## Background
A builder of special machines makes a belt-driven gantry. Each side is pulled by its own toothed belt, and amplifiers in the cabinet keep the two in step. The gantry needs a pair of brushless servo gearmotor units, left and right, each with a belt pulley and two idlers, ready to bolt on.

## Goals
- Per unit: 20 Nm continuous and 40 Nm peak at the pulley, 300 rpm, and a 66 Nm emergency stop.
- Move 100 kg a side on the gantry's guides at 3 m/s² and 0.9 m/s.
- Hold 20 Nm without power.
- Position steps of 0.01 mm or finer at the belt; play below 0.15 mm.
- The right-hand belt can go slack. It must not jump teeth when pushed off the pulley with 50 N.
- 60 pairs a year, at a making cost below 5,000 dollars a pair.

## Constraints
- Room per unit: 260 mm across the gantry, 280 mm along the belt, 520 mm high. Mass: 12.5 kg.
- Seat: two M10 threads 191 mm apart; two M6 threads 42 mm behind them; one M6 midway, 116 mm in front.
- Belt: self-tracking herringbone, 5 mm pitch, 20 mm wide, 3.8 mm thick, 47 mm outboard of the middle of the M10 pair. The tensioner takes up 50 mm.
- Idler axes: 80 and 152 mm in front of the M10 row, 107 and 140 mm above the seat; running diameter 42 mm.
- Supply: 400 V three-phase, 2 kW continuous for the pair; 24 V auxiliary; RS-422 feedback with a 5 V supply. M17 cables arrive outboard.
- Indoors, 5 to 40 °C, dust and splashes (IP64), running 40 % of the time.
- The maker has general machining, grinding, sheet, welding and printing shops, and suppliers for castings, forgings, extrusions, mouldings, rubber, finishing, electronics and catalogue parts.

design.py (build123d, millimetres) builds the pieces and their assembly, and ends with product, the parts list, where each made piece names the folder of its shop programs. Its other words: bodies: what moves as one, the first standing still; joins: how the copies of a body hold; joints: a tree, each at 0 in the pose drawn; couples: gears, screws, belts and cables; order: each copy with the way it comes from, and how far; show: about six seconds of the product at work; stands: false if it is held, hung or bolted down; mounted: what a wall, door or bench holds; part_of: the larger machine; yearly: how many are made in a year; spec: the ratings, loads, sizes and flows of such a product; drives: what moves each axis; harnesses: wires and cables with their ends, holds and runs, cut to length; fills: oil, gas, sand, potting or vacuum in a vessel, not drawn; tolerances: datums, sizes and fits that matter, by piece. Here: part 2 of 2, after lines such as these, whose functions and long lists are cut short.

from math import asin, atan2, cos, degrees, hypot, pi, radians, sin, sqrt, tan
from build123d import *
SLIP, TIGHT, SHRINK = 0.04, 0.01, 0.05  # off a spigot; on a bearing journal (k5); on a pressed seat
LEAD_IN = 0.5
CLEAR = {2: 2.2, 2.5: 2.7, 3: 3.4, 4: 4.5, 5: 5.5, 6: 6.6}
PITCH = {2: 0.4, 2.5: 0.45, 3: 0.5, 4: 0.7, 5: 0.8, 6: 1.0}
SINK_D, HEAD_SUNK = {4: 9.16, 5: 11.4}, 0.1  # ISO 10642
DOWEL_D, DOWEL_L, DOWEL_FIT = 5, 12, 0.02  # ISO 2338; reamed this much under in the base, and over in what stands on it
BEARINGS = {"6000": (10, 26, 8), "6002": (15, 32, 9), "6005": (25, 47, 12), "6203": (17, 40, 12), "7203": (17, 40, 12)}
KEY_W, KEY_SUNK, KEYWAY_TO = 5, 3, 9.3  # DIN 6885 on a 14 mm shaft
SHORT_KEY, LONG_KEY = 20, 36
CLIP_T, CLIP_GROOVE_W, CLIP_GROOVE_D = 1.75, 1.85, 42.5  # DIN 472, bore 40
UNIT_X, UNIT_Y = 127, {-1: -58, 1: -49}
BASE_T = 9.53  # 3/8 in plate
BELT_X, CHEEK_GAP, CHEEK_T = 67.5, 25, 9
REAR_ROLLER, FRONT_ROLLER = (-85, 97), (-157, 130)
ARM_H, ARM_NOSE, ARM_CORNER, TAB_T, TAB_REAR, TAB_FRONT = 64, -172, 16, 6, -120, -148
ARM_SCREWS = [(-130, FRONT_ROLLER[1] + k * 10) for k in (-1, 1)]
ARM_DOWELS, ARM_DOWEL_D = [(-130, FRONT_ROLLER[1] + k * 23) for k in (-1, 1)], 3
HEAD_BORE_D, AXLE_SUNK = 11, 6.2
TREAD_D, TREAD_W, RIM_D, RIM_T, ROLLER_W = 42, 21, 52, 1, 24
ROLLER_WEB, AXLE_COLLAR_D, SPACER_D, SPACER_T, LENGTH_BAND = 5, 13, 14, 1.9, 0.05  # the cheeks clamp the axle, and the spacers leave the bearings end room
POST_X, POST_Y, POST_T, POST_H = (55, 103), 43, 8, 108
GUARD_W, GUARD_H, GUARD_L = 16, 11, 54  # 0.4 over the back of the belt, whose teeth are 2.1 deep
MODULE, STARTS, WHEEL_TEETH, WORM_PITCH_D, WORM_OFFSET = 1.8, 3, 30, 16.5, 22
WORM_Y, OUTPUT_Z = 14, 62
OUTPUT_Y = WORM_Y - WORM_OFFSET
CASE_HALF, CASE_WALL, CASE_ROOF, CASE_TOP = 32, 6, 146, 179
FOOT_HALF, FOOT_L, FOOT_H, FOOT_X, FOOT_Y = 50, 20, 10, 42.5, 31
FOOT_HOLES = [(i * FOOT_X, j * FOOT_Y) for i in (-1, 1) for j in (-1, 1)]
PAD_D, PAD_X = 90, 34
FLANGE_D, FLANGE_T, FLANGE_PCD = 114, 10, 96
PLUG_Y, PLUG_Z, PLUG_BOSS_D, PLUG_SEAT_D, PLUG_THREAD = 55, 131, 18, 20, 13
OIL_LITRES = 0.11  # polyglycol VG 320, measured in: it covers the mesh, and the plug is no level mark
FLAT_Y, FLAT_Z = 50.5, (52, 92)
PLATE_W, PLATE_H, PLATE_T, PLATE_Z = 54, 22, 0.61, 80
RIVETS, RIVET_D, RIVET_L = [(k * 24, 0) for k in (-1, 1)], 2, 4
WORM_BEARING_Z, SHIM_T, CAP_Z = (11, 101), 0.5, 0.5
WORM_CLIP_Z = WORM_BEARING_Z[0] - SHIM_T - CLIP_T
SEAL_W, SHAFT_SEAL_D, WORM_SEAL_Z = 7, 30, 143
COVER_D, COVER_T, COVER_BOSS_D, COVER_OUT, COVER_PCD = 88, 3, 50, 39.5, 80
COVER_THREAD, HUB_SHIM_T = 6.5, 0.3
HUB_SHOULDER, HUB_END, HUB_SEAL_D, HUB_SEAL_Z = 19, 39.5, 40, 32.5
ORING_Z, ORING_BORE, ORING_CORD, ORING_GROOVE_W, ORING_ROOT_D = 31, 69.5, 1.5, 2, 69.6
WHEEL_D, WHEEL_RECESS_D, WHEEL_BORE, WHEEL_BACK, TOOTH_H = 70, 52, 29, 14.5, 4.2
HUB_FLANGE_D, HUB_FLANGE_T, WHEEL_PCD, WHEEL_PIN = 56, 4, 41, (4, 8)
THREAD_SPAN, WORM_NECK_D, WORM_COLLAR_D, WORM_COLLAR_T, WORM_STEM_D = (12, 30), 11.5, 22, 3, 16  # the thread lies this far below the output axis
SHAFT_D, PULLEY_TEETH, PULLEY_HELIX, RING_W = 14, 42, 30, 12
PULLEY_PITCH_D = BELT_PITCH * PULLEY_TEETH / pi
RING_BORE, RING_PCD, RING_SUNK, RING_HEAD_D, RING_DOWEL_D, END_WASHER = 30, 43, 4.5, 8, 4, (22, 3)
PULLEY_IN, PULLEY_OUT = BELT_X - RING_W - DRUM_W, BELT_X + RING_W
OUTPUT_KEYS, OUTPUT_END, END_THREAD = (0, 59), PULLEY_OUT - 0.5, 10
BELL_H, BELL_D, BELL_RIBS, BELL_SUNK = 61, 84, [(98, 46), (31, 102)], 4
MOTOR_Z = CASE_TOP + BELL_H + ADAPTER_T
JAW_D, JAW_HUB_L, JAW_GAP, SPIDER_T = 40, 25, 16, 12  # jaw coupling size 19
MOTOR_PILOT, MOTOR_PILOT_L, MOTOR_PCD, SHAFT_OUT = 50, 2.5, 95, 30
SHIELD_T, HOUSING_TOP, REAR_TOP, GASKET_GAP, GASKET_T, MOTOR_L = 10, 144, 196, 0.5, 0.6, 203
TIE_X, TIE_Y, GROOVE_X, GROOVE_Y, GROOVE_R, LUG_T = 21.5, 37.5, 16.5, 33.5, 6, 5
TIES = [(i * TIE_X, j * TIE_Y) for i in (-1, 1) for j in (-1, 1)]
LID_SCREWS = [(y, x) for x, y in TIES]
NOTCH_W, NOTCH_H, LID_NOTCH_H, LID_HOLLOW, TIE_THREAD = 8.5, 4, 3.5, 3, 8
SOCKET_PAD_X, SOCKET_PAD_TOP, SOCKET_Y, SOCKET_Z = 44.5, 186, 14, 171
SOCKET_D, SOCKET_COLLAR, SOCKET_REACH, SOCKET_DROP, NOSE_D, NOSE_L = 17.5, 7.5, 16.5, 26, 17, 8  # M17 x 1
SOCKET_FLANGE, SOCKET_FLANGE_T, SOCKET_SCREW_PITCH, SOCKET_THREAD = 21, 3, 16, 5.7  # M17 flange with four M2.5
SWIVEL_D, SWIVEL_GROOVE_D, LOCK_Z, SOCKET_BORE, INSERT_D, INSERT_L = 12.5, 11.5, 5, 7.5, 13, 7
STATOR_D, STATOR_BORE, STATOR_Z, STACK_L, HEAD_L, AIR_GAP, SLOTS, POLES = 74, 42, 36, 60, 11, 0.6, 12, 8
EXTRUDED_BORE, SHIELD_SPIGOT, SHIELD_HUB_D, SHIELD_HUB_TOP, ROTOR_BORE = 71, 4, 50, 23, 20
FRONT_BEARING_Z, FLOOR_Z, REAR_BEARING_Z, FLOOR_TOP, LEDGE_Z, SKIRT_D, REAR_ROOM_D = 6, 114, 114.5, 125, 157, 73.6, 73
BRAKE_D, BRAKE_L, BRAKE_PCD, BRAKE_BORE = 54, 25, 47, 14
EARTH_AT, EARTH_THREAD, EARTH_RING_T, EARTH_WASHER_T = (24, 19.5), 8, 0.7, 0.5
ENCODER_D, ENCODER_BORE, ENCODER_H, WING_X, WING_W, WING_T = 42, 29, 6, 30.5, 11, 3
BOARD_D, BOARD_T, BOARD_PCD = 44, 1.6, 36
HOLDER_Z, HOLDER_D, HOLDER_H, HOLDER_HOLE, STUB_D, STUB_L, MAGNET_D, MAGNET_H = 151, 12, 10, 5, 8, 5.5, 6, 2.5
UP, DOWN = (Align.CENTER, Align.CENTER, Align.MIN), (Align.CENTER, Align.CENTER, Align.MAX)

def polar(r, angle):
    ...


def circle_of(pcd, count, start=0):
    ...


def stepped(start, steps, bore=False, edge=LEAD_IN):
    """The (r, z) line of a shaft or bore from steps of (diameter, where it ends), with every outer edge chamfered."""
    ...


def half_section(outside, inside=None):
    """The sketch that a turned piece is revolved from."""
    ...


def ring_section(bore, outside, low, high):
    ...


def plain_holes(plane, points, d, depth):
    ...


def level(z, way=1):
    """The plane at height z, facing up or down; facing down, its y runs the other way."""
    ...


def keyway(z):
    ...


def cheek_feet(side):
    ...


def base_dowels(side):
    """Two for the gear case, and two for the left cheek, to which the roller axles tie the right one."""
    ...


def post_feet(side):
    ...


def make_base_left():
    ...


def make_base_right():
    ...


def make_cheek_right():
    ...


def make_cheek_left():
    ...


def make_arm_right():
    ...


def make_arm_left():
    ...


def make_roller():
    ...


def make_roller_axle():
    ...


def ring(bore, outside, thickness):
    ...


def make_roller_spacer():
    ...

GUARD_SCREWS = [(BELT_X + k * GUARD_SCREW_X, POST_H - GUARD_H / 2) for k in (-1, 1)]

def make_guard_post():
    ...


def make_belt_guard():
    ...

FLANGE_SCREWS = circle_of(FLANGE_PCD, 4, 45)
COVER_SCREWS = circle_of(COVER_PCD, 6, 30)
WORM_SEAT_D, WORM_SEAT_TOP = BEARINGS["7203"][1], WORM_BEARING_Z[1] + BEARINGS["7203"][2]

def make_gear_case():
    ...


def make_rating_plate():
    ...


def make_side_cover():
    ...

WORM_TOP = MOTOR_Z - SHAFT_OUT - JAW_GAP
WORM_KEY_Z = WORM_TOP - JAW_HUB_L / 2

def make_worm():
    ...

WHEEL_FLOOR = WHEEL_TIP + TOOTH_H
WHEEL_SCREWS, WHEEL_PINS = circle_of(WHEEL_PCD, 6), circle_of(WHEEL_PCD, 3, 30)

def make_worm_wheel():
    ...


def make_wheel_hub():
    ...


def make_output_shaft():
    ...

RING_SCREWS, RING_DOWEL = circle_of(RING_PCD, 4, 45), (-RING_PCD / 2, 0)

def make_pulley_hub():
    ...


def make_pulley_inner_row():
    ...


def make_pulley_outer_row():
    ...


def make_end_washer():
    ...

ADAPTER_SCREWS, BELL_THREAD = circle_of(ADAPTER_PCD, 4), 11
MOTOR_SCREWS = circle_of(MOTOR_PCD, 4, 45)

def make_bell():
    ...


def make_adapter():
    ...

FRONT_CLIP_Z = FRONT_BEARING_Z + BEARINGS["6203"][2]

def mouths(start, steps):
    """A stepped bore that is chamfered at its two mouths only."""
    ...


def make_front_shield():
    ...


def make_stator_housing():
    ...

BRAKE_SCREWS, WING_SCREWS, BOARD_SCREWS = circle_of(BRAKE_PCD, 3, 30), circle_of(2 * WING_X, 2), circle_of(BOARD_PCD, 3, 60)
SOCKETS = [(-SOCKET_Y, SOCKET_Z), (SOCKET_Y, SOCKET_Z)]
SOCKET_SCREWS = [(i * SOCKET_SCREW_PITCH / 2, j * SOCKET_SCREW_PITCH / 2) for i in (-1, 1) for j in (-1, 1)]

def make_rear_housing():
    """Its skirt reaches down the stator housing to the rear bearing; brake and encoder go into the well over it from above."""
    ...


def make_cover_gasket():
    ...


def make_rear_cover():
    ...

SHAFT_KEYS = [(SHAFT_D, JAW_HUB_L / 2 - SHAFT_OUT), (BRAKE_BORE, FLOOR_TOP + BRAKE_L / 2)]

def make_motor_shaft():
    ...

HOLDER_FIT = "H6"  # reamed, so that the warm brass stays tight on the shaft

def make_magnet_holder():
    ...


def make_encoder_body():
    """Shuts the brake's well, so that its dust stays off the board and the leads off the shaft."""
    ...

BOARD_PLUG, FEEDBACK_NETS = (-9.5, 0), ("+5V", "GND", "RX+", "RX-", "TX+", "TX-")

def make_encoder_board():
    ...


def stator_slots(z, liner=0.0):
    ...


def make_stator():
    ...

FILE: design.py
def make_stator_winding():
    with BuildPart() as winding:
        extrude(stator_slots(0, 0.25), STACK_L)
        for z in (-HEAD_L, STACK_L):
            with BuildSketch(Plane.XZ), Locations((STATOR_BORE / 2 + 1, z)):
                RectangleRounded(12.5, HEAD_L, 1.2, align=Align.MIN)
            revolve()
    return winding.part


def make_rotor():
    with BuildPart() as rotor:
        outside = STATOR_BORE - 2 * AIR_GAP
        revolve(half_section([(outside / 2, 0), (outside / 2, STACK_L)], stepped(0, [(ROTOR_BORE, STACK_L)], bore=True)))
        with PolarLocations(outside / 2, POLES):
            Box(6, 2.5, STACK_L, align=UP, mode=Mode.SUBTRACT)
    return rotor.part


def make_brake():
    with BuildPart() as brake:
        revolve(half_section(stepped(0, [(BRAKE_D - SLIP, BRAKE_L)]), [(13, 0), (13, BRAKE_L)]))
        revolve(ring_section(26, 42, 3, 7.4), mode=Mode.SUBTRACT)
        revolve(ring_section(BRAKE_D - 2, BRAKE_D, 3, 7.4), mode=Mode.SUBTRACT)
        revolve(ring_section(26, 34, BRAKE_L - 1, BRAKE_L), mode=Mode.SUBTRACT)
        plain_holes(level(BRAKE_L), BRAKE_SCREWS, CLEAR[3], BRAKE_L)
    return brake.part


def make_brake_disc():
    with BuildPart() as disc:
        revolve(half_section(stepped(0, [(24, 3.2), (41, 7.2), (24, 18)], edge=0), stepped(0, [(BRAKE_BORE, 18)], bore=True)))
        extrude(keyway(0), 18, mode=Mode.SUBTRACT)
    return disc.part


def make_pin(d, length, edge):
    with BuildPart() as pin:
        revolve(half_section(stepped(0, [(d, length)], edge=edge)))
    return pin.part


SPRING_Z = REAR_BEARING_Z + BEARINGS["6002"][2]


def make_wave_spring():
    """Drawn 0.2 higher than its seat, so that it presses."""
    high, t = FLOOR_TOP - SPRING_Z + 0.2, 0.35
    with BuildPart() as spring:
        crests = [(x, (high - t) * (k % 2)) for k, x in enumerate((-21, -14, -7, 0, 7, 14, 21))]
        with BuildSketch(Plane.XZ):
            Polygon(*crests, *[(x, z + t) for x, z in crests[::-1]], align=None)
        extrude(amount=20, both=True)
        revolve(ring_section(26.5, 31.5, -1, 3), mode=Mode.INTERSECT)
    return spring.part


def make_socket_base():
    """The flange, with the collar in which the elbow turns and is locked."""
    with BuildPart() as socket:
        with BuildSketch():
            RectangleRounded(SOCKET_FLANGE, SOCKET_FLANGE, 2.5)
        extrude(amount=SOCKET_FLANGE_T)
        revolve(half_section(stepped(0, [(SOCKET_D, SOCKET_COLLAR)])))
        revolve(mouths(0, [(SWIVEL_D, SOCKET_COLLAR)]), mode=Mode.SUBTRACT)
        plain_holes(level(SOCKET_FLANGE_T), SOCKET_SCREWS, CLEAR[2.5], SOCKET_FLANGE_T)
        plain_holes(Plane.XZ, [(0, LOCK_Z)], 3, SOCKET_D / 2)
    return socket.part


def make_socket_elbow():
    """Swivels about z on a grooved spigot; its mouth points along -y."""
    root, spigot_d = SOCKET_COLLAR + 0.05, SWIVEL_D - 0.1
    with BuildPart() as elbow:
        for d, z, drop, mode in ((SOCKET_D, root, SOCKET_DROP - 10, Mode.ADD), (INSERT_D, root + 2, SOCKET_DROP - 9, Mode.SUBTRACT)):
            with BuildLine() as bend:
                Polyline((0, 0, z), (0, 0, SOCKET_REACH), (0, -drop, SOCKET_REACH))
            with BuildSketch(level(z)):
                Circle(d / 2)
            sweep(path=bend.wire(), transition=Transition.RIGHT, mode=mode)
        barrel = half_section(stepped(SOCKET_DROP - 11, [(SOCKET_D + 1.5, SOCKET_DROP - 7), (SOCKET_D - 1, SOCKET_DROP - 5), (SOCKET_D + 1, SOCKET_DROP)]))
        revolve(barrel.moved(Pos(0, 0, SOCKET_REACH) * Rot(90, 0, 0)), Axis((0, 0, SOCKET_REACH), (0, 1, 0)))
        revolve(half_section(stepped(0.5, [(spigot_d, root + 1)])))
        revolve(ring_section(SWIVEL_GROOVE_D, SWIVEL_D, LOCK_Z - 1.55, LOCK_Z + 1.55), mode=Mode.SUBTRACT)
        revolve(half_section(stepped(0, [(SOCKET_BORE, root + 2)], bore=True, edge=1.5)), mode=Mode.SUBTRACT)
        plain_holes(Plane.XZ.offset(SOCKET_DROP), [(0, SOCKET_REACH)], INSERT_D, 12)
    return elbow.part


def make_socket_nose(pins, pin_d):
    with BuildPart() as nose:
        revolve(half_section(stepped(-INSERT_L, [(INSERT_D + SHRINK, 0), (NOSE_D, NOSE_L)])))
        plain_holes(level(NOSE_L), [(0, 0)], NOSE_D - 3, NOSE_L - 1)
        with Locations(*circle_of(8.5, pins)):
            Cylinder(pin_d / 2, NOSE_L - 2, align=UP)
        with Locations((NOSE_D / 2 - 1.7, 0)):
            Box(1.4, 1.6, NOSE_L - 1, align=UP)
    return nose.part


def jaws(z, count, start, inner):
    """Sectors of 30 degrees."""
    with BuildSketch(level(z)) as sectors:
        for k in range(count):
            angle = start + k * 360 / count
            Polygon((0, 0), polar(JAW_D, angle - 15), polar(JAW_D, angle + 15), align=None)
        Circle(inner / 2, mode=Mode.SUBTRACT)
        Circle(JAW_D / 2, mode=Mode.INTERSECT)
    return sectors.sketch


def make_coupling_hub():
    with BuildPart() as hub:
        revolve(half_section([(JAW_D / 2, 0), (JAW_D / 2, JAW_HUB_L)], stepped(0, [(SHAFT_D, JAW_HUB_L)], bore=True, edge=0.3)))
        extrude(jaws(JAW_HUB_L, 3, 30, 20), JAW_GAP - 2)
        extrude(keyway(0), JAW_HUB_L, mode=Mode.SUBTRACT)
        plain_holes(Plane.YZ.offset(JAW_D / 2), [(0, JAW_HUB_L / 2)], 5, JAW_D / 2 - KEYWAY_TO)
    return hub.part


def make_coupling_spider():
    with BuildPart() as spider:
        edge = (JAW_GAP - SPIDER_T) / 2
        extrude(jaws(edge, 6, 0, 16), SPIDER_T)
        revolve(ring_section(10, 20, edge, edge + SPIDER_T))
        with Locations(*circle_of(30, 6)):
            Cylinder(2, JAW_GAP, align=UP)
    return spider.part


def make_lip_seal(shaft, outside, dust_lip=False):
    r, big = shaft / 2, outside / 2
    air_side = [(r + 1, 4.5), (r + 1, SEAL_W - 1.5), (r, SEAL_W - 0.5), (r + 0.5, SEAL_W)] if dust_lip else [(r + 0.8, SEAL_W)]
    with BuildPart() as seal:
        revolve(half_section([(big - 0.5, 0), (big, 0.5), (big, SEAL_W)], [(big - 1.5, 0), (big - 1.5, SEAL_W - 1.5), (r + 2, SEAL_W - 1.5), (r + 2, 1), (r, 1), (r, 2.5), *air_side]))
    return seal.part


def make_sealing_cap():
    with BuildPart() as cap:
        revolve(half_section(stepped(0, [(WORM_SEAT_D, SEAL_W)])))
        plain_holes(level(SEAL_W), [(0, 0)], WORM_SEAT_D - 4, SEAL_W - 1.5)
    return cap.part


def make_o_ring():
    with BuildPart() as seal:
        Torus((ORING_BORE + ORING_CORD) / 2, ORING_CORD / 2)
    return seal.part


def make_circlip():
    with BuildPart() as clip:
        with BuildSketch():
            Circle(CLIP_GROOVE_D / 2)
            with Locations((0.8, 0)):
                Circle(CLIP_GROOVE_D / 2 - 3.1, mode=Mode.SUBTRACT)
            with Locations(polar(18, 22), polar(18, -22)):
                Circle(2.7)
                Circle(1.25, mode=Mode.SUBTRACT)
            Rectangle(CLIP_GROOVE_D, 9, align=(Align.MIN, Align.CENTER), mode=Mode.SUBTRACT)
        extrude(amount=CLIP_T)
    return clip.part


def hex_socket(z, flats):
    with BuildSketch(level(z)) as socket:
        RegularPolygon(flats / 2, 6, major_radius=False)
    return socket.sketch


def make_oil_plug():
    with BuildPart() as plug:
        revolve(half_section(stepped(-8, [(10, 0), (14, 3)])))
        extrude(hex_socket(3, 5), -5, mode=Mode.SUBTRACT)
    return plug.part


def make_key(width, length):
    with BuildPart() as key:
        with BuildSketch(Plane.YZ):
            SlotOverall(length, width, rotation=90)
        extrude(amount=width)
    return key.part


def make_inner_ring(name):
    bore, outside, width = BEARINGS[name]
    r = (bore + 0.32 * (outside - bore)) / 2
    with BuildPart() as race:
        track = [(r, 0), (r, 0.25 * width), (r - 0.8, 0.4 * width), (r - 0.8, 0.6 * width), (r, 0.75 * width), (r, width)]
        revolve(half_section(track, stepped(0, [(bore, width)], bore=True, edge=0.3)))
    return race.part


def make_outer_ring(name):
    bore, outside, width = BEARINGS[name]
    land = 0.32 * (outside - bore)
    with BuildPart() as race:
        lip, r = (outside - land) / 2, (bore + land) / 2 + 0.05
        shield = [(lip, 0), (lip, 0.3), (r, 0.3), (r, 0.25 * width), (r - 0.8, 0.4 * width)]
        revolve(half_section(stepped(0, [(outside, width)], edge=0.3), shield + [(x, width - z) for x, z in shield[::-1]]))
    return race.part


def shank(d, length):
    return [(0.39 * d, -length), (d / 2, 0.11 * d - length)]


def make_cap_screw(d, length):
    head, flats = {2: (3.8, 1.5), 2.5: (4.5, 2), 3: (5.5, 2.5), 4: (7, 3), 5: (8.5, 4), 6: (10, 5)}[d]
    with BuildPart() as screw:
        revolve(half_section([*shank(d, length), (d / 2, 0), (head / 2, 0), (head / 2, 0.9 * d), (0.45 * head, d)]))
        extrude(hex_socket(d, flats), -0.55 * d, mode=Mode.SUBTRACT)
    return screw.part


def make_sunk_screw(d, length):
    with BuildPart() as screw:
        revolve(half_section([*shank(d, length), (d / 2, -0.62 * d), (1.12 * d, 0)]))
        extrude(hex_socket(0, {4: 2.5, 5: 3}[d]), -0.44 * d, mode=Mode.SUBTRACT)
    return screw.part


def make_button_screw(length):
    with BuildPart() as screw:
        revolve(half_section([*shank(4, length), (2, 0), (3.8, 0), (3.8, 0.35), (3.4, 1), (2.6, 1.7), (1.6, 2.2)]))
        extrude(hex_socket(2.2, 2.5), -1.3, mode=Mode.SUBTRACT)
    return screw.part


def make_set_screw(d, length):
    with BuildPart() as screw:
        revolve(half_section([*shank(d, length), (d / 2, 0)]))
        extrude(hex_socket(0, d / 2), -min(3, 0.4 * length), mode=Mode.SUBTRACT)
    return screw.part


def make_drive_rivet():
    """ISO 8746, drawn over the ridges of its grooves."""
    r = (RIVET_D + SHRINK) / 2
    with BuildPart() as rivet:
        revolve(half_section([*shank(2 * r, RIVET_L), (r, 0), (1.8, 0), (1.6, 0.6), (1.1, 1.1), (0.4, 1.3)]))
    return rivet.part


def make_spring_pin(d, length):
    """ISO 8752, drawn a little larger than the hole that squeezes it."""
    with BuildPart() as pin:
        revolve(half_section(stepped(0, [(d + SHRINK, length)], edge=d / 10)))
        Hole(0.3 * d)
        Box(d, d / 10, length, align=(Align.MIN, Align.CENTER, Align.MIN), mode=Mode.SUBTRACT)
    return pin.part


# ---- Where everything stands. The left unit is side -1: its gearbox and its motor are the right one's, turned half round.
SIDES = {-1: "left", 1: "right"}
OVER = Rot(180, 0, 0)


def unit_frame(side):
    return Pos(side * UNIT_X, UNIT_Y[side], BASE_T)


def case_frame(side):
    return unit_frame(side) * Rot(0, 0, 90 - 90 * side)


def motor_frame(side):
    return case_frame(side) * Pos(0, WORM_Y, MOTOR_Z)


def output_frame(side):
    return case_frame(side) * Pos(0, OUTPUT_Y, OUTPUT_Z) * Plane.YZ.location


def bracket_frame(side):
    return unit_frame(side) * Pos(side * BELT_X, 0, 0) * Plane.YZ.location


def unit_places(side):
    unit, case, motor, output, bracket = (frame(side) for frame in (unit_frame, case_frame, motor_frame, output_frame, bracket_frame))
    worm, bell = case * Pos(0, WORM_Y, 0), case * Pos(0, WORM_Y, CASE_TOP)
    wheel = output * OVER
    covers, plate = [output, wheel], case * Pos(0, FLAT_Y, PLATE_Z) * Rot(-90, 0, 0)
    rollers = [bracket * Pos(*at) for at in (REAR_ROLLER, FRONT_ROLLER)]
    roller_ends = [roller * turn for roller in rollers for turn in (OVER, Pos())]
    hubs = [worm * Pos(Z=WORM_TOP - JAW_HUB_L), motor * Pos(Z=JAW_HUB_L - SHAFT_OUT) * OVER]
    power, feedback = (motor * Plane.YZ.offset(SOCKET_PAD_X).location * Pos(*at) for at in SOCKETS)
    nose = Pos(0, -SOCKET_DROP, SOCKET_REACH) * Rot(90, 0, 0)
    post = unit * Pos(0, POST_Y + POST_T, 0) * Plane.XZ.location
    tab_face, key_x = CHEEK_GAP / 2 + CHEEK_T + TAB_T, SHAFT_D / 2 - KEY_SUNK

    def on(frame, z, points=((0, 0),), turn=Pos()):
        return [frame * Pos(x, y, z) * turn for x, y in points]

    def each(frames, z, points=((0, 0),)):
        return [at for frame in frames for at in on(frame, z, points)]

    def on_tabs(points, z):
        return [bracket * Pos(*at) * turn * Pos(Z=z) for turn in (OVER, Pos()) for at in points]

    places = {
        f"Base {SIDES[side]}": [unit], "Base dowel": on(unit, -DOWEL_L / 2, base_dowels(side)),
        "Cheek left": on(bracket, -CHEEK_GAP / 2), "Cheek right": on(bracket, CHEEK_GAP / 2),
        "Arm left": on(bracket, -CHEEK_GAP / 2), "Arm right": on(bracket, CHEEK_GAP / 2),
        "Arm dowel": on_tabs(ARM_DOWELS, tab_face - 14.5), "Arm washer": on_tabs(ARM_SCREWS, tab_face), "Arm screw": on_tabs(ARM_SCREWS, tab_face + 0.8),
        "Cheek screw": on(unit, HEAD_SUNK - BASE_T, cheek_feet(side), OVER),
        "Roller": rollers, "Roller axle": rollers, "Roller bearing": each(roller_ends, ROLLER_WEB / 2),
        "Roller spacer": each(roller_ends, CHEEK_GAP / 2 - SPACER_T), "Axle screw": each(roller_ends, CHEEK_GAP / 2 + CHEEK_T - AXLE_SUNK),
        "Gear case": [case], "Foot washer": on(case, FOOT_H, FOOT_HOLES), "Foot screw": on(case, FOOT_H + 1.6, FOOT_HOLES),
        "Rating plate": [plate], "Plate rivet": on(plate, PLATE_T, RIVETS), "Oil plug": [case * Pos(0, PLUG_Y, PLUG_Z) * Rot(-90, 0, 0)],
        "Worm": [worm], "Worm bearing": [worm * Pos(Z=z) for z in WORM_BEARING_Z], "Worm shim": on(worm, WORM_CLIP_Z + CLIP_T),
        "Worm circlip": on(worm, WORM_CLIP_Z), "Sealing cap": on(worm, CAP_Z), "Worm seal": on(worm, WORM_SEAL_Z), "Worm key": on(worm, WORM_KEY_Z, [(key_x, 0)]),
        "Worm wheel": [wheel], "Wheel hub": [wheel], "Wheel screw": on(wheel, WHEEL_FLOOR + HEAD_SUNK, WHEEL_SCREWS, OVER),
        "Wheel pin": on(wheel, WHEEL_BACK - WHEEL_PIN[1] / 2, WHEEL_PINS),
        "Side cover": covers, "Hub bearing": each(covers, HUB_SHOULDER), "Hub seal": each(covers, HUB_SEAL_Z),
        "Hub shim": each(covers, HUB_SHOULDER + BEARINGS["6005"][2]),
        "Cover O-ring": each(covers, ORING_Z), "Side cover screw": each(covers, PAD_X + COVER_T, COVER_SCREWS),
        "Output shaft": [output], "Output key": [output * Pos(key_x, 0, z) for z in OUTPUT_KEYS],
        "Pulley hub": [output], "Pulley inner row": on(output, BELT_X - RING_W), "Pulley outer row": on(output, BELT_X),
        "Pulley dowel": on(output, PULLEY_IN + 3, [RING_DOWEL]), "Pulley screw": on(output, PULLEY_OUT - RING_SUNK, RING_SCREWS),
        "End washer": on(output, PULLEY_OUT), "End screw": on(output, PULLEY_OUT + END_WASHER[1]),
        "Bell": [bell], "Bell screw": on(bell, FLANGE_T - BELL_SUNK, FLANGE_SCREWS),
        "Adapter": on(bell, BELL_H), "Adapter screw": on(motor, -HEAD_SUNK, ADAPTER_SCREWS),
        "Coupling hub": hubs, "Coupling spider": on(worm, WORM_TOP),
        "Coupling set screw": [hub * Pos(key_x + KEY_W + 10, 0, JAW_HUB_L / 2) * Rot(0, 90, 0) for hub in hubs],
        "Motor washer": on(motor, SHIELD_T, MOTOR_SCREWS), "Motor screw": on(motor, SHIELD_T + 1.6, MOTOR_SCREWS),
        "Front shield": [motor], "Shield screw": on(motor, NOTCH_H, TIES, OVER), "Motor seal": on(motor, SEAL_W - MOTOR_PILOT_L, turn=OVER),
        "Front bearing": on(motor, FRONT_BEARING_Z), "Motor circlip": on(motor, FRONT_CLIP_Z),
        "Stator housing": [motor], "Stator": on(motor, STATOR_Z), "Stator winding": on(motor, STATOR_Z),
        "Motor shaft": [motor], "Rotor": on(motor, STATOR_Z), "Motor key": [motor * Pos(d / 2 - KEY_SUNK, 0, z) for d, z in SHAFT_KEYS],
        "Rear housing": [motor], "Housing screw": on(motor, HOUSING_TOP + LUG_T, TIES),
        "Rear bearing": on(motor, REAR_BEARING_Z), "Wave spring": on(motor, SPRING_Z - 0.1),
        "Brake": on(motor, FLOOR_TOP), "Brake disc": on(motor, FLOOR_TOP), "Brake screw": on(motor, FLOOR_TOP + BRAKE_L, BRAKE_SCREWS),
        "Encoder body": on(motor, LEDGE_Z), "Encoder screw": on(motor, LEDGE_Z + WING_T, WING_SCREWS),
        "Magnet holder": on(motor, HOLDER_Z), "Encoder magnet": on(motor, HOLDER_Z + HOLDER_H - MAGNET_H),
        "Encoder board": on(motor, LEDGE_Z + ENCODER_H), "Board screw": on(motor, LEDGE_Z + ENCODER_H + BOARD_T, BOARD_SCREWS),
        "Earth washer": on(motor, LEDGE_Z + EARTH_RING_T, [EARTH_AT]), "Earth screw": on(motor, LEDGE_Z + EARTH_RING_T + EARTH_WASHER_T, [EARTH_AT]),
        "Socket screw": each((power, feedback), SOCKET_FLANGE_T, SOCKET_SCREWS),
        "Elbow screw": [socket * Pos(0, SOCKET_D / 2, LOCK_Z) * Rot(-90, 0, 0) for socket in (power, feedback)],
        "Power socket": [power], "Power elbow": [power], "Power insert": [power * nose],
        "Feedback socket": [feedback], "Feedback elbow": [feedback], "Feedback insert": [feedback * nose],
        "Cover gasket": on(motor, REAR_TOP - (GASKET_T - GASKET_GAP) / 2), "Rear cover": on(motor, REAR_TOP + GASKET_GAP),
        "Rear cover screw": on(motor, MOTOR_L - LID_NOTCH_H, LID_SCREWS),
    }
    if side > 0:
        places |= {"Guard post": [post], "Post screw": on(unit, HEAD_SUNK - BASE_T, post_feet(side), OVER), "Guard screw": on(post, 0, GUARD_SCREWS, OVER),
                   "Belt guard": [unit * Pos(BELT_X, POST_Y, POST_H - GUARD_H / 2) * Rot(0, 0, 180)]}
    return places


PLACES = {side: unit_places(side) for side in SIDES}


def placed(name, piece):
    return [at * piece for side in SIDES for at in PLACES[side].get(name, [])]


if __name__ == "__main__":
    assembly = Compound(children=[
        *placed("Base left", make_base_left()),  # Base left
        *placed("Base right", make_base_right()),  # Base right
        *placed("Base dowel", make_pin(DOWEL_D, DOWEL_L, LEAD_IN)),  # Base dowel
        *placed("Cheek left", make_cheek_left()),  # Cheek left
        *placed("Cheek right", make_cheek_right()),  # Cheek right
        *placed("Arm left", make_arm_left()),  # Arm left
        *placed("Arm right", make_arm_right()),  # Arm right
        *placed("Arm dowel", make_spring_pin(ARM_DOWEL_D, 14)),  # Arm dowel
        *placed("Arm washer", ring(4.3, 9, 0.8)),  # Arm washer
        *placed("Arm screw", make_cap_screw(4, 14)),  # Arm screw
        *placed("Cheek screw", make_sunk_screw(5, 20)),  # Cheek screw
        *placed("Roller", make_roller()),  # Roller
        *placed("Roller axle", make_roller_axle()),  # Roller axle
        *placed("Roller bearing", make_inner_ring("6000")),  # Roller bearing inner
        *placed("Roller bearing", make_outer_ring("6000")),  # Roller bearing outer
        *placed("Roller spacer", make_roller_spacer()),  # Roller spacer
        *placed("Axle screw", make_cap_screw(6, 12)),  # Axle screw
        *placed("Guard post", make_guard_post()),  # Guard post
        *placed("Post screw", make_sunk_screw(5, 20)),  # Post screw
        *placed("Belt guard", make_belt_guard()),  # Belt guard
        *placed("Guard screw", make_cap_screw(3, 20)),  # Guard screw
        *placed("Gear case", make_gear_case()),  # Gear case
        *placed("Foot washer", ring(6.4, 12, 1.6)),  # Foot washer
        *placed("Foot screw", make_cap_screw(6, 20)),  # Foot screw
        *placed("Rating plate", make_rating_plate()),  # Rating plate
        *placed("Plate rivet", make_drive_rivet()),  # Plate rivet
        *placed("Oil plug", make_oil_plug()),  # Oil plug
        *placed("Worm", make_worm()),  # Worm
        *placed("Worm bearing", make_inner_ring("7203")),  # Worm bearing inner
        *placed("Worm bearing", make_outer_ring("7203")),  # Worm bearing outer
        *placed("Worm shim", ring(28, 39.9, SHIM_T)),  # Worm shim
        *placed("Worm circlip", make_circlip()),  # Worm circlip
        *placed("Sealing cap", make_sealing_cap()),  # Sealing cap
        *placed("Worm seal", make_lip_seal(WORM_STEM_D, SHAFT_SEAL_D, dust_lip=True)),  # Worm seal
        *placed("Worm key", make_key(KEY_W, SHORT_KEY)),  # Worm key
        *placed("Worm wheel", make_worm_wheel()),  # Worm wheel
        *placed("Wheel hub", make_wheel_hub()),  # Wheel hub
        *placed("Wheel pin", make_spring_pin(*WHEEL_PIN)),  # Wheel pin
        *placed("Wheel screw", make_sunk_screw(4, 8)),  # Wheel screw
        *placed("Side cover", make_side_cover()),  # Side cover
        *placed("Hub bearing", make_inner_ring("6005")),  # Hub bearing inner
        *placed("Hub bearing", make_outer_ring("6005")),  # Hub bearing outer
        *placed("Hub shim", ring(37, 46.9, HUB_SHIM_T)),  # Hub shim
        *placed("Hub seal", make_lip_seal(BEARINGS["6005"][0], HUB_SEAL_D)),  # Hub seal
        *placed("Cover O-ring", make_o_ring()),  # Cover O-ring
        *placed("Side cover screw", make_button_screw(8)),  # Side cover screw
        *placed("Output shaft", make_output_shaft()),  # Output shaft
        *placed("Output key", make_key(KEY_W, LONG_KEY)),  # Output key
        *placed("Pulley hub", make_pulley_hub()),  # Pulley hub
        *placed("Pulley inner row", make_pulley_inner_row()),  # Pulley inner row
        *placed("Pulley outer row", make_pulley_outer_row()),  # Pulley outer row
        *placed("Pulley dowel", make_spring_pin(RING_DOWEL_D, 30)),  # Pulley dowel
        *placed("Pulley screw", make_cap_screw(4, 30)),  # Pulley screw
        *placed("End washer", make_end_washer()),  # End washer
        *placed("End screw", make_cap_screw(5, 12)),  # End screw
        *placed("Bell", make_bell()),  # Bell
        *placed("Bell screw", make_cap_screw(6, 16)),  # Bell screw
        *placed("Adapter", make_adapter()),  # Adapter
        *placed("Adapter screw", make_sunk_screw(5, 16)),  # Adapter screw
        *placed("Coupling hub", make_coupling_hub()),  # Coupling hub
        *placed("Coupling spider", make_coupling_spider()),  # Coupling spider
        *placed("Coupling set screw", make_set_screw(5, 10)),  # Coupling set screw
        *placed("Motor washer", ring(6.4, 12, 1.6)),  # Motor washer
        *placed("Motor screw", make_cap_screw(6, 18)),  # Motor screw
        *placed("Front shield", make_front_shield()),  # Front shield
        *placed("Shield screw", make_cap_screw(3, 12)),  # Shield screw
        *placed("Motor seal", make_lip_seal(BEARINGS["6203"][0], SHAFT_SEAL_D, dust_lip=True)),  # Motor seal
        *placed("Front bearing", make_inner_ring("6203")),  # Front bearing inner
        *placed("Front bearing", make_outer_ring("6203")),  # Front bearing outer
        *placed("Motor circlip", make_circlip()),  # Motor circlip
        *placed("Stator housing", make_stator_housing()),  # Stator housing
        *placed("Stator", make_stator()),  # Stator
        *placed("Stator winding", make_stator_winding()),  # Stator winding
        *placed("Motor shaft", make_motor_shaft()),  # Motor shaft
        *placed("Rotor", make_rotor()),  # Rotor
        *placed("Motor key", make_key(KEY_W, SHORT_KEY)),  # Motor key
        *placed("Rear housing", make_rear_housing()),  # Rear housing
        *placed("Housing screw", make_cap_screw(3, 12)),  # Housing screw
        *placed("Rear bearing", make_inner_ring("6002")),  # Rear bearing inner
        *placed("Rear bearing", make_outer_ring("6002")),  # Rear bearing outer
        *placed("Wave spring", make_wave_spring()),  # Wave spring
        *placed("Brake", make_brake()),  # Brake
        *placed("Brake disc", make_brake_disc()),  # Brake disc
        *placed("Brake screw", make_cap_screw(3, 30)),  # Brake screw
        *placed("Encoder body", make_encoder_body()),  # Encoder body
        *placed("Encoder screw", make_cap_screw(3, 8)),  # Encoder screw
        *placed("Magnet holder", make_magnet_holder()),  # Magnet holder
        *placed("Encoder magnet", make_pin(MAGNET_D, MAGNET_H, 0.2)),  # Encoder magnet
        *placed("Encoder board", make_encoder_board()),  # Encoder board

        *placed("Board screw", make_cap_screw(2, 6)),  # Board screw
        *placed("Earth washer", ring(4.3, 8, EARTH_WASHER_T)),  # Earth washer
        *placed("Earth screw", make_cap_screw(4, 8)),  # Earth screw
        *placed("Power socket", make_socket_base()),  # Power socket
        *placed("Power elbow", make_socket_elbow()),  # Power elbow
        *placed("Power insert", make_socket_nose(8, 1)),  # Power insert
        *placed("Feedback socket", make_socket_base()),  # Feedback socket
        *placed("Feedback elbow", make_socket_elbow()),  # Feedback elbow
        *placed("Feedback insert", make_socket_nose(12, 0.6)),  # Feedback insert
        *placed("Socket screw", make_cap_screw(2.5, 8)),  # Socket screw
        *placed("Elbow screw", make_set_screw(3, 3)),  # Elbow screw
        *placed("Cover gasket", make_cover_gasket()),  # Cover gasket
        *placed("Rear cover", make_rear_cover()),  # Rear cover
        *placed("Rear cover screw", make_cap_screw(3, 10)),  # Rear cover screw
    ])


# ---- The product
def copies(side, *names):
    """The names of one unit's copies of these pieces."""
    found = []
    for name in names:
        left, right = (len(PLACES[s].get(name.removesuffix(" inner").removesuffix(" outer"), [])) for s in SIDES)
        found += [f"{name}-{k + 1}" for k in (range(left) if side < 0 else range(left, left + right))]
    return found


def point(frame, *xyz):
    return [round(v, 3) for v in (frame * Pos(*xyz)).position]


def heading(frame, *xyz):
    return [round(a - b, 3) for a, b in zip(point(frame, *xyz), point(frame, 0, 0, 0))]


def made(names, material, finish):
    return {name: {"folder": name.lower().replace(" ", "_"), "material": material, "finish": finish} for name in names.split(", ")}


def bought(names, what, **more):
    return {name: {"bought": what, **more} for name in names.split(", ")}


def thread(male, d, pitch, start, end):
    return [{"male": male, "d": d, "pitch": pitch, "from": start, "to": end}]


def bore_band(size, *heights):
    """The band, on the size as drawn, of the seats at these heights on a piece's axis."""
    return {"features": [{"at": [0, 0, z], "size": size} for z in heights]}


def length_band(band, r, low, high):
    """The band on the length between two end faces, met at this radius."""
    return {"datums": [[r, 0, low]], "features": [{"at": [r, 0, high], "place": band}]}


def bodies(side):
    hand = SIDES[side]
    outer = copies(side, "Roller bearing outer")
    return {f"{hand} pulley": copies(side, "Worm wheel", "Wheel hub", "Wheel pin", "Wheel screw", "Hub bearing inner", "Output shaft", "Output key", "Pulley hub", "Pulley inner row",
                                     "Pulley outer row", "Pulley dowel", "Pulley screw", "End washer", "End screw"),
            f"{hand} rotor": copies(side, "Worm", "Worm bearing inner", "Worm key", "Coupling hub", "Coupling spider", "Coupling set screw", "Motor shaft", "Rotor",
                                    "Motor key", "Front bearing inner", "Rear bearing inner", "Brake disc", "Magnet holder", "Encoder magnet"),
            f"{hand} rear roller": copies(side, "Roller")[:1] + outer[:2], f"{hand} front roller": copies(side, "Roller")[1:] + outer[2:],
            f"{hand} power elbow": copies(side, "Power elbow", "Power insert"), f"{hand} feedback elbow": copies(side, "Feedback elbow", "Feedback insert")}


def joints(side):
    def hinge(name, frame, **more):
        return {"name": f"{SIDES[side]} {name}", "type": "hinge", "on": "frame", "moves": f"{SIDES[side]} {name}", "at": point(frame, 0, 0, 0), "axis": heading(frame, 0, 0, 1), **more}

    at = PLACES[side]
    return [hinge("pulley", output_frame(side)), hinge("rotor", motor_frame(side)), hinge("rear roller", at["Roller"][0]), hinge("front roller", at["Roller"][1]),
            # the elbows are set by hand, short of each other, and locked by a screw in their groove
            hinge("power elbow", at["Power elbow"][0], range=[-225, 15], holds_by=[copies(side, "Elbow screw")[0], *copies(side, "Power elbow")]),
            hinge("feedback elbow", at["Feedback elbow"][0], range=[-15, 225], holds_by=[copies(side, "Elbow screw")[1], *copies(side, "Feedback elbow")])]


# Keys are tight in P9 seats, and the rubber of seals and cap is 0.2 over its bore; all are drawn as fitted, size on size
def joins(side):
    def all_in(names, seat, how="press"):
        return [[copy, *copies(side, seat), how] for copy in copies(side, *names.split(", "))]

    def in_pairs(name, seats):
        return [[copy, seats[k // 2], "press"] for k, copy in enumerate(copies(side, name))]

    return [*all_in("Base dowel", f"Base {SIDES[side]}"),
            *in_pairs("Arm dowel", copies(side, "Cheek left", "Cheek right")), *in_pairs("Roller bearing outer", copies(side, "Roller")),
            *all_in("Worm bearing inner, Worm key", "Worm"), *all_in("Sealing cap, Worm seal", "Gear case"), *all_in("Worm circlip", "Gear case", "snap"),
            *all_in("Plate rivet", "Gear case"), *all_in("Wheel pin, Hub bearing inner", "Wheel hub"),
            *([seal, cover, "press"] for seal, cover in zip(copies(side, "Hub seal"), copies(side, "Side cover"))),
            *all_in("Output key", "Output shaft"), *all_in("Pulley dowel", "Pulley hub"),
            *all_in("Motor seal", "Front shield"), *all_in("Motor circlip", "Front shield", "snap"), *all_in("Stator", "Stator housing"),
            *all_in("Rotor, Motor key, Front bearing inner, Rear bearing inner, Magnet holder", "Motor shaft"), *all_in("Encoder magnet", "Magnet holder", "glue"),
            *all_in("Power insert", "Power elbow"), *all_in("Feedback insert", "Feedback elbow")]  # the inserts latch in their elbows


def order(side):
    hand, up, down, out, back = SIDES[side], [0, 0, 1], [0, 0, -1], [side, 0, 0], [-side, 0, 0]
    across = ([-1, 0, 0], [1, 0, 0])

    def put(names, way=None, travel=30, pick=slice(None), **more):
        which = [f"@{hand} {names[1:]}"] if names[0] == "@" else [copy for name in names.split(", ") for copy in copies(side, name)[pick]]
        return {"put": which, **({"from": way, "travel": travel} if way else {}), **more}

    def bearing(name, way, travel, k=0):
        return put(f"{name} inner, {name} outer", way, travel, slice(k, k + 1))

    def group(name, *steps):
        return {"group": f"{hand} {name}", "steps": list(steps)}

    def one(k, count=1):
        return slice(k * count, (k + 1) * count)

    gearbox = [
        group("worm", put("Worm"), bearing("Worm bearing", down, 30), bearing("Worm bearing", up, 120, 1)),
        group("wheel", put("Wheel hub"), put("Wheel pin", out, 10), put("Worm wheel", out, 60), put("Wheel screw", out, 15), bearing("Hub bearing", back, 30, 1)),
        *(group(f"cover {k + 1}", put("Side cover", pick=one(k)), put("Hub seal", a, 15, one(k)), put("Hub shim", b, 20, one(k)), put("Cover O-ring", b, 20, one(k)))
          for k, (a, b) in enumerate(((out, back), (back, out)))),
        group("gearbox", put("Gear case"), put("@worm", down, 210), put("Worm shim", down), put("Worm circlip", down), put("Sealing cap", down), put("Worm seal", up, 70),
              put("@wheel", back, 90), bearing("Hub bearing", out, 50),
              *(step for k, way in enumerate((out, back)) for step in (put(f"@cover {k + 1}", way, 50), put("Side cover screw", way, 20, one(k, len(COVER_SCREWS))))),
              put("Oil plug", [0, side, 0]), put("Rating plate", [0, side, 0]), put("Plate rivet", [0, side, 0]),
              put("Worm key", out, 10), put("Coupling hub", up, 40, one(0)), put("Coupling set screw", out, 15, one(0)), put("Coupling spider", up))]
    motor = [
        group("armature", put("Motor shaft"), put("Rotor", up, 135), bearing("Rear bearing", up, 50), put("Motor key", out, 10, one(1)),
              put("Magnet holder", up), put("Encoder magnet", up)),
        group("stator", put("Stator housing"), put("Stator, Stator winding", up, 130)),
        group("motor", put("Front shield"), bearing("Front bearing", up, 30), put("Motor circlip", up), put("@armature", up, 60), put("Motor seal", down, 40),
              put("@stator", up, 160), put("Shield screw", down),
              # the sleeved leads stand out of the stator housing and are threaded first; the skirt then guides the rear housing onto its bearing, a sliding fit
              put("Rear housing", up, 60), put("Housing screw", up, 60),
              # the key is in sight through the brake's hub, and the shaft still turns by hand
              put("Wave spring", up, 80), put("Brake, Brake disc", up, 80), put("Brake screw", up, 80),
              put("Encoder body", up, 50), put("Encoder screw", up, 50), put("Encoder board", up, 40), put("Board screw", up, 40),
              put("Power socket, Feedback socket", out), put("Socket screw", out), put("Earth washer", up, 50), put("Earth screw", up, 50),
              put("Power elbow, Feedback elbow", out), put("Elbow screw", up, 10), put("Power insert, Feedback insert", down),
              put("Cover gasket", up), put("Rear cover", up), put("Rear cover screw", up),
              put("Motor key", out, 10, one(0)), put("Coupling hub", down, 40, one(1)), put("Coupling set screw", out, 15, one(1)))]
    bracket = [
        *(group(f"roller {k + 1}", put("Roller", pick=one(k)), bearing("Roller bearing", across[0], 20, 2 * k), put("Roller axle", across[1], 30, one(k)),
                bearing("Roller bearing", across[1], 20, 2 * k + 1), *(put("Roller spacer", way, 10, one(2 * k + j)) for j, way in enumerate(across))) for k in range(2)),
        *(group(f"cheek {k + 1}", put(f"Cheek {name}"), put("Arm dowel", across[k], 20, one(k, 2)), put(f"Arm {name}", across[k]),
                put("Arm washer", across[k], 10, one(k, 2)), put("Arm screw", across[k], 20, one(k, 2))) for k, name in enumerate(SIDES.values())),
        group("bracket", put("@cheek 1"), *(step for k in range(2) for step in (put(f"@roller {k + 1}", across[1]), put("Axle screw", across[0], 25, one(2 * k)))),
              put("@cheek 2", across[1]), put("Axle screw", across[1], 25, slice(1, None, 2)))]
    guard = [put("Guard post", up, 20), put("Post screw", down), put("Belt guard", [0, -1, 0], 15), put("Guard screw", [0, 1, 0])] if side > 0 else []
    return [*gearbox, *motor, *bracket, put(f"Base {hand}", up if side > 0 else None), put("Base dowel", up, 10), put("@gearbox", up),
            *(put(name, pick=one(k, 2), path=[[0, 0, rise], [40 * way[0], 0, 0]]) for name, rise in (("Foot washer", 4), ("Foot screw", 22)) for k, way in enumerate((back, out))),
            group("output", put("Output shaft"), put("Output key", [0, side, 0], 10)), put("@output", back, 130),
            group("pulley set", put("Pulley hub"), put("Pulley dowel", out, 40), put("Pulley inner row", out), put("Pulley outer row", out), put("Pulley screw", out, 40)),
            put("@pulley set", out, 50), put("End washer", out), put("End screw", out), put("@bracket", up), put("Cheek screw", down), *guard,
            put("Bell", up, 60), put("Bell screw", up), put("Adapter", up), put("Adapter screw", up),
            put("@motor", up, 60), put("Motor washer", up, 10), put("Motor screw", up)]


BRAKE_WIRES = [("BRAKE+", "AWG24 PTFE 600 V red"), ("BRAKE-", "AWG24 PTFE 600 V blue")]


def harnesses(side):
    motor = motor_frame(side)

    def at(*xyz):
        return point(motor, *xyz)

    def way(*xyz):
        return heading(motor, *xyz)

    def copy(name):
        return copies(side, name)[0]

    # The leads run through flange and elbow; their contacts are crimped outside the motor and clip into the insert's chambers, from which they come out again for service.
    def contacts(kind, pins):
        return {"on": copy(f"{kind} elbow"), "drawn": copy(f"{kind} insert"), "by": f"M17 {pins}", "fitted_in_place": True,
                "at": point(PLACES[side][f"{kind} insert"][0], 0, 0, -INSERT_L), "out": way(0, 0, 1)}

    def through_socket(y):
        return [at(SOCKET_PAD_X - 12, y, SOCKET_Z), at(SOCKET_PAD_X + SOCKET_COLLAR, y, SOCKET_Z), at(SOCKET_PAD_X + SOCKET_REACH, y, SOCKET_Z - 9), "socket"]

    def round_room(r, z, *angles):
        return [at(*polar(r, angle), z) for angle in angles]

    def brake_plug(turn, mate):
        return {"by": "Micro-Fit 2", "mates": mate, "at": at(*polar(29, 135), SOCKET_Z + 7), "out": way(*polar(turn, 225), 0), "row": way(0, 0, 1), "after": copy("Earth screw")}

    # Each bundle makes a loop over the encoder, which takes up the elbow's twist and lets the insert be drawn out.
    power = {"name": f"Power {SIDES[side]}", "after": copy("Stator winding"),
             "ends": {"socket": contacts("Power", 8),
                      "winding": {"on": copy("Stator winding"), "by": "lead", "at": at(0, 31, STATOR_Z + STACK_L + HEAD_L), "out": way(0, 0, 1), "row": way(1, 0, 0), "pitch": 1.5},
                      "brake": brake_plug(1, f"Brake {SIDES[side]}.plug"),
                      "earth": {"on": copy("Earth screw"), "by": "ring M4", "at": at(*EARTH_AT, LEDGE_Z), "out": way(-0.8, 0.6, 0), "row": way(0, 0, 1)}},
             "holds": {"ledge": {"at": at(*polar(31, 125), LEDGE_Z + 11), "along": way(*polar(1, 215), 0)},
                       "loop": {"at": at(*polar(30, 195), SOCKET_Z), "along": way(*polar(1, 285), 0)}},
             "runs": [{"via": ["winding", 74, at(0, 31, LEDGE_Z - 5), "ledge", 38, "loop", 135, *round_room(30, SOCKET_Z, 240, 280), *through_socket(-SOCKET_Y)], "cover": "sleeve"},
                      ["brake", 25, "loop"], ["earth", 38, at(0, 25, LEDGE_Z + 11), "ledge"]],
             "wires": [*([phase, f"winding.{k}", f"socket.{k}", f"AWG20 PTFE 600 V {colour}", 4.7] for k, (phase, colour) in enumerate((("U", "brown"), ("V", "black"), ("W", "grey")), 1)),
                       ["PE", "earth.1", "socket.4", "AWG20 PTFE 600 V green-yellow"],
                       ["TEMP+", "winding.4", "socket.5", "AWG26 PTFE 600 V white", 0.01], ["TEMP-", "winding.5", "socket.6", "AWG26 PTFE 600 V violet", 0.01],
                       *([net, f"brake.{k}", f"socket.{6 + k}", wire, 0.5] for k, (net, wire) in enumerate(BRAKE_WIRES, 1))]}
    brake = {"name": f"Brake {SIDES[side]}", "after": copy("Brake"),
             "ends": {"coil": {"on": copy("Brake"), "by": "lead", "at": at(*polar(BRAKE_D / 2, 99), FLOOR_TOP + 20), "out": way(-0.1, 0.6, 0.8), "row": way(1, 0, 0), "pitch": 1.2},
                      "plug": brake_plug(-1, f"Power {SIDES[side]}.brake")},
             "runs": [["coil", 42, at(-4, 28.5, LEDGE_Z - 3), at(-4, 27, LEDGE_Z + 6), "plug"]],
             "wires": [[net, f"coil.{k}", f"plug.{k}", wire, 0.5] for k, (net, wire) in enumerate(BRAKE_WIRES, 1)]}
    feedback = {"name": f"Feedback {SIDES[side]}", "after": copy("Feedback insert"),
                "ends": {"socket": contacts("Feedback", 12), "encoder": {"board": copy("Encoder board"), "ref": "J1"}},
                "runs": [{"via": ["encoder", 130, at(-8, -4, REAR_TOP - 8), at(6, -6, REAR_TOP - 4), at(16, 6, SOCKET_Z + 8), *through_socket(SOCKET_Y)], "cover": "twisted"}],
                "wires": [[net, f"encoder.{k}", f"socket.{k}", f"AWG28 PTFE {colour}", 0.1 if k < 3 else 0.03]
                          for k, (net, colour) in enumerate(zip(FEEDBACK_NETS, ("red", "blue", "green", "yellow", "grey", "white")), 1)]}
    return [power, brake, feedback]


ALLOY, BLACK, DARK = "aluminium 6061-T6", "#1b1e25 paint", "#262b32 paint"
SOCKET_INSERTS = {"Power": "M17 power socket insert in its threaded nose, 8 crimp pins in closed chambers, 630 V 14 A", "Feedback": "M17 signal socket insert in its threaded nose, 12 crimp pins"}
MOTOR_KIT = "frameless servo motor 74 x 60, 12 slots, 8 neodymium poles, 400 V 4.7 A 3.1 Nm, class F, potted, with thermistor"
BRAKE_UNIT = "spring-applied holding brake 4 Nm, 24 V 12 W"
WORM_BEARING = "angular contact ball bearing 7203 B 2RS, 17 x 40 x 12"
BEARING_STEEL = {"material": "bearing steel 100Cr6", "finish": "steel"}
RUBBER = {"material": "rubber NBR", "finish": "black rubber"}
HOT_RUBBER = {"material": "rubber FKM", "finish": "black rubber"}
STEEL = {"material": "steel C45", "finish": "steel"}
BRIGHT, BLACKENED = {"finish": "zinc steel"}, {"finish": "blackened steel"}
RATED_NM, PEAK_NM, STOP_NM = 20, 40, 66
BELT_PULL, ROLLER_RATIO = round(2000 * RATED_NM / PULLEY_PITCH_D, -1), PULLEY_PITCH_D / TREAD_D


def loads(side):
    """The pulley's torque in a stop on the brake, and both strands of the belt at its rated pull on the pulley and each roller."""
    return [{"joint": f"{SIDES[side]} pulley", "newton_metres": STOP_NM},
            *({"on": copy, "newtons": 2 * BELT_PULL, "way": [0, -1, 0]} for copy in copies(side, "Pulley outer row", "Roller"))]


def belt_run(turn, seconds):
    moves = {f"{hand} {name}": round(turn * rate) for side, hand in SIDES.items() for name, rate in (("pulley", side), ("rear roller", -ROLLER_RATIO), ("front roller", ROLLER_RATIO))}
    return {"move": moves, "seconds": seconds}


product = {
    "name": "Pair of brushless servo gearmotor units",
    "yearly": 60,
    "pieces": {
        **made("Base left, Base right, Cheek left, Cheek right, Arm left, Arm right, Guard post", ALLOY, "aluminium"),
        **made("Roller, Roller axle, Roller spacer, End washer", "free-cutting steel 11SMnPb30", "zinc steel"),
        **made("Belt guard", "acetal (POM)", "#2c3a3e plastic"),
        **made("Gear case, Bell", "aluminium A356", DARK), **made("Side cover", ALLOY, DARK),
        **made("Rating plate", "aluminium 5052-H32", "#1478c8 paint"),
        **made("Worm", "wear steel 450 HB", "steel"),
        **made("Worm wheel", "phosphor bronze", "bronze"),  # spun gear bronze CuSn12Ni2
        **made("Wheel hub", "steel C45", "steel"), **made("Magnet holder", "brass C360", "brass"),
        **made("Output shaft, Motor shaft", "alloy steel 42CrMo4", "steel"), **made("Pulley hub", "steel C45", "blackened steel"),
        **made("Adapter", "mild steel S235", "#b0703f paint"),
        **made("Front shield, Rear housing, Rear cover", ALLOY, BLACK), **made("Stator housing", "aluminium 6063-T6", BLACK),
        **made("Cover gasket", "rubber NBR", "grey rubber"), **made("Encoder body", ALLOY, "aluminium"), **made("Encoder board", "FR4", "green plastic"),
        **{f"Pulley {row} row": {"bought": f"timing pulley ring for Eagle 5M belt, 42 teeth, {hand}-hand, 12 wide, bored and drilled to order", "grams": 77, "material": ALLOY, "finish": "aluminium"}
           for row, hand in (("inner", "right"), ("outer", "left"))},
        **bought("Base dowel", "ISO2338 5x12"), **bought("Plate rivet", "round-head grooved pin ISO 8746 2 x 4", grams=0.15, material="steel C45", **BRIGHT),
        **bought("Wheel pin", "slotted spring pin ISO 8752 4 x 8", grams=0.5, material="spring steel", **BLACKENED),
        **bought("Arm dowel", "slotted spring pin ISO 8752 3 x 14", grams=0.5, material="spring steel", **BLACKENED),
        **bought("Pulley dowel", "slotted spring pin ISO 8752 4 x 30", grams=1.9, material="spring steel", **BLACKENED),
        **bought("Earth washer", "serrated lock washer DIN 6798 A 4.3", grams=0.15, material="spring steel", **BRIGHT),  # lies on the harness's ring terminal; drawn without its teeth
        **bought("Arm washer", "ISO7089 M4", **BRIGHT), **bought("Foot washer, Motor washer", "ISO7089 M6", **BRIGHT),
        **bought("Board screw", "ISO4762 M2x6"), **bought("Socket screw", "ISO4762 M2.5x8", **BLACKENED), **bought("Encoder screw", "ISO4762 M3x8"), **bought("Rear cover screw", "ISO4762 M3x10", **BLACKENED),
        **bought("Shield screw, Housing screw", "ISO4762 M3x12", **BLACKENED), **bought("Guard screw", "ISO4762 M3x20"), **bought("Brake screw", "ISO4762 M3x30"),
        **bought("Earth screw", "ISO4762 M4x8", **BRIGHT), **bought("Arm screw", "ISO4762 M4x14", **BRIGHT), **bought("Pulley screw", "ISO4762 M4x30"), **bought("End screw", "ISO4762 M5x12"),
        **bought("Axle screw", "ISO4762 M6x12", **BLACKENED), **bought("Bell screw", "ISO4762 M6x16", **BLACKENED),
        **bought("Motor screw", "ISO4762 M6x18", **BRIGHT), **bought("Foot screw", "ISO4762 M6x20", **BRIGHT),
        **bought("Wheel screw", "ISO10642 M4x8"), **bought("Adapter screw", "ISO10642 M5x16"), **bought("Cheek screw, Post screw", "ISO10642 M5x20"),
        **bought("Side cover screw", "ISO7380 M4x8", **BLACKENED), **bought("Coupling set screw", "ISO4026 M5x10"), **bought("Elbow screw", "ISO4026 M3x3", **BLACKENED),
        **{f"{name} bearing {race}": {"bought": f"BEARING {size}"} for race in ("inner", "outer")
           for name, size in (("Roller", 6000), ("Hub", 6005), ("Front", 6203), ("Rear", 6002))},
        **bought("Worm bearing inner", WORM_BEARING, grams=22, **BEARING_STEEL), **bought("Worm bearing outer", WORM_BEARING, grams=43, **BEARING_STEEL),
        **bought("Cover O-ring", "ORING 69.5x1.5", **RUBBER), **bought("Sealing cap", "sealing cap 40 x 7 NBR", grams=9, **RUBBER),
        # No oil reaches the seals of worm and motor: they go in with polyglycol grease between their two lips
        **bought("Worm seal", "shaft seal DIN 3760 AS 16 x 30 x 7 FKM, greased", grams=5, **HOT_RUBBER),
        **bought("Motor seal", "shaft seal DIN 3760 AS 17 x 30 x 7 FKM, greased", grams=5, **HOT_RUBBER),
        **bought("Hub seal", "shaft seal DIN 3760 25 x 40 x 7 NBR", grams=8, **RUBBER),
        **bought("Worm key, Motor key", "parallel key DIN 6885 A 5 x 5 x 20", grams=4, **STEEL), **bought("Output key", "parallel key DIN 6885 A 5 x 5 x 36", grams=7, **STEEL),
        # Shims are picked or ground to size: the worm's preloads its bearings face to face, the hub's two set the backlash to 10 minutes of arc at most and leave no end play; one size is drawn
        **bought("Worm shim", "shim washer DIN 988 28 x 40 x 0.5", grams=2.5, **STEEL), **bought("Hub shim", "shim washer DIN 988 37 x 47 x 0.3", grams=1.5, **STEEL),
        **bought("Worm circlip, Motor circlip", "circlip DIN 472 40 x 1.75", grams=5, material="spring steel", flexible=True, **BLACKENED),
        **bought("Wave spring", "wave spring washer 26.5 x 31.5 x 0.35 for a 6002, free height 3", grams=0.6, material="spring steel", flexible=True, **BLACKENED),
        **bought("Oil plug", "screw plug DIN 908 M10 x 1 with seal", grams=7, material="steel C45", threads=thread(True, 10, 1, [0, 0, 0], [0, 0, -8]), **BRIGHT),
        **bought("Coupling hub", "jaw coupling hub size 19, bore 14 with keyway", grams=82, material=ALLOY, finish="aluminium",
                 threads=thread(False, 5, PITCH[5], [JAW_D / 2, 0, JAW_HUB_L / 2], [KEYWAY_TO, 0, JAW_HUB_L / 2])),
        **bought("Coupling spider", "jaw coupling spider size 19, 98 Shore A, 17 Nm", grams=10, material="TPU", finish="red plastic"),
        **bought("Stator", MOTOR_KIT, grams=870, material="electrical steel M270-35A", finish="steel"), **bought("Stator winding", MOTOR_KIT, grams=430, material="copper", finish="copper"),
        **bought("Rotor", MOTOR_KIT, grams=430, **STEEL),
        **bought("Brake", BRAKE_UNIT, grams=270, material="steel C45", **BRIGHT), **bought("Brake disc", BRAKE_UNIT, grams=50, **STEEL),
        **bought("Encoder magnet", "MAGNET 6x2.5"),  # samarium-cobalt, magnetised across its diameter
        **bought("Power socket, Feedback socket", "M17 socket flange with O-ring and locking collar", grams=10, material="zinc", finish=BLACK,
                 threads=thread(False, 3, PITCH[3], [0, SOCKET_D / 2, LOCK_Z], [0, SWIVEL_D / 2, LOCK_Z])),
        **bought("Power elbow, Feedback elbow", "M17 angled socket housing, rotatable, with O-ring", grams=27, material="zinc", finish=BLACK),
        **{f"{kind} insert": {"bought": what, "grams": 6, "material": "brass C360", "finish": "chrome"} for kind, what in SOCKET_INSERTS.items()},
    },
    "tolerances": {"Stator housing": bore_band("H7", STATOR_Z + STACK_L / 2), "Magnet holder": bore_band(HOLDER_FIT, STUB_L / 2),
                   "Roller": bore_band("JS7", -ROLLER_W / 4, ROLLER_W / 4), "Roller spacer": length_band(LENGTH_BAND, SPACER_D / 2 - 1, 0, SPACER_T),
                   "Roller axle": length_band(LENGTH_BAND, BEARINGS["6000"][0] / 2 - 1, -CHEEK_GAP / 2, CHEEK_GAP / 2)},
    "bodies": {"frame": ["Base left-1", "Base right-1"], **bodies(-1), **bodies(1)},
    "joins": joins(-1) + joins(1),
    "joints": joints(-1) + joints(1),
    "couples": [{"follows": f"{hand} rotor", "drive": f"{hand} pulley", "ratio": -WHEEL_TEETH / STARTS, "between": copies(side, "Worm", "Worm wheel")} for side, hand in SIDES.items()],
    # 3.1 Nm x 10 x 0.8 gives 25 Nm at the pulley, and the amplifier's limit of 7.6 A gives 40 Nm. A stop on the brake gives up to 66 Nm, for which pins and keys are sized.
    # At 20 Nm the belt pulls 600 N and runs 1.05 m/s, for 40 % of the time. The gantry's guides carry the payload: 100 kg a side at 3 m/s2 takes half that pull.
    "drives": [{"joint": f"{hand} pulley", "by": copies(side, "Stator", "Rotor"), "rated": RATED_NM, "peak": PEAK_NM, "speed": 1800, "brake": True} for side, hand in SIDES.items()],
    # Each unit has an amplifier in the machine's cabinet, where the stop circuit takes the torque off and drops both brakes. Its rails:
    #   400 V three-phase, 4.7 A (limited to 7.6 A): power socket 1 to 3, to the winding; earth on 4, to the rear housing
    #   thermistor input, 5 V 2 mA: power socket 5 and 6, to the winding
    #   brake output, 24 V 0.5 A: power socket 7 and 8, to the brake
    #   encoder supply, 5 V 0.1 A: feedback socket 1 and 2, to the encoder board; request pair on 3 and 4, reply pair on 5 and 6 (RS-422)
    "harnesses": harnesses(-1) + harnesses(1),
    "order": order(-1) + order(1),
    "show": [belt_run(540, 2.5), belt_run(-180, 2.5), belt_run(0, 1)],
    "fills": [{"in": case, "of": "synthetic oil", "litres": OIL_LITRES} for side in SIDES for case in copies(side, "Gear case")],
    "stands": False, "mounted": ["Base left-1", "Base right-1"], "part_of": "belt-driven gantry",
    "spec": {"grams": 22300,
             "volts": 400, "watts": 2000, "ip": 64, "loads": loads(-1) + loads(1)},
}
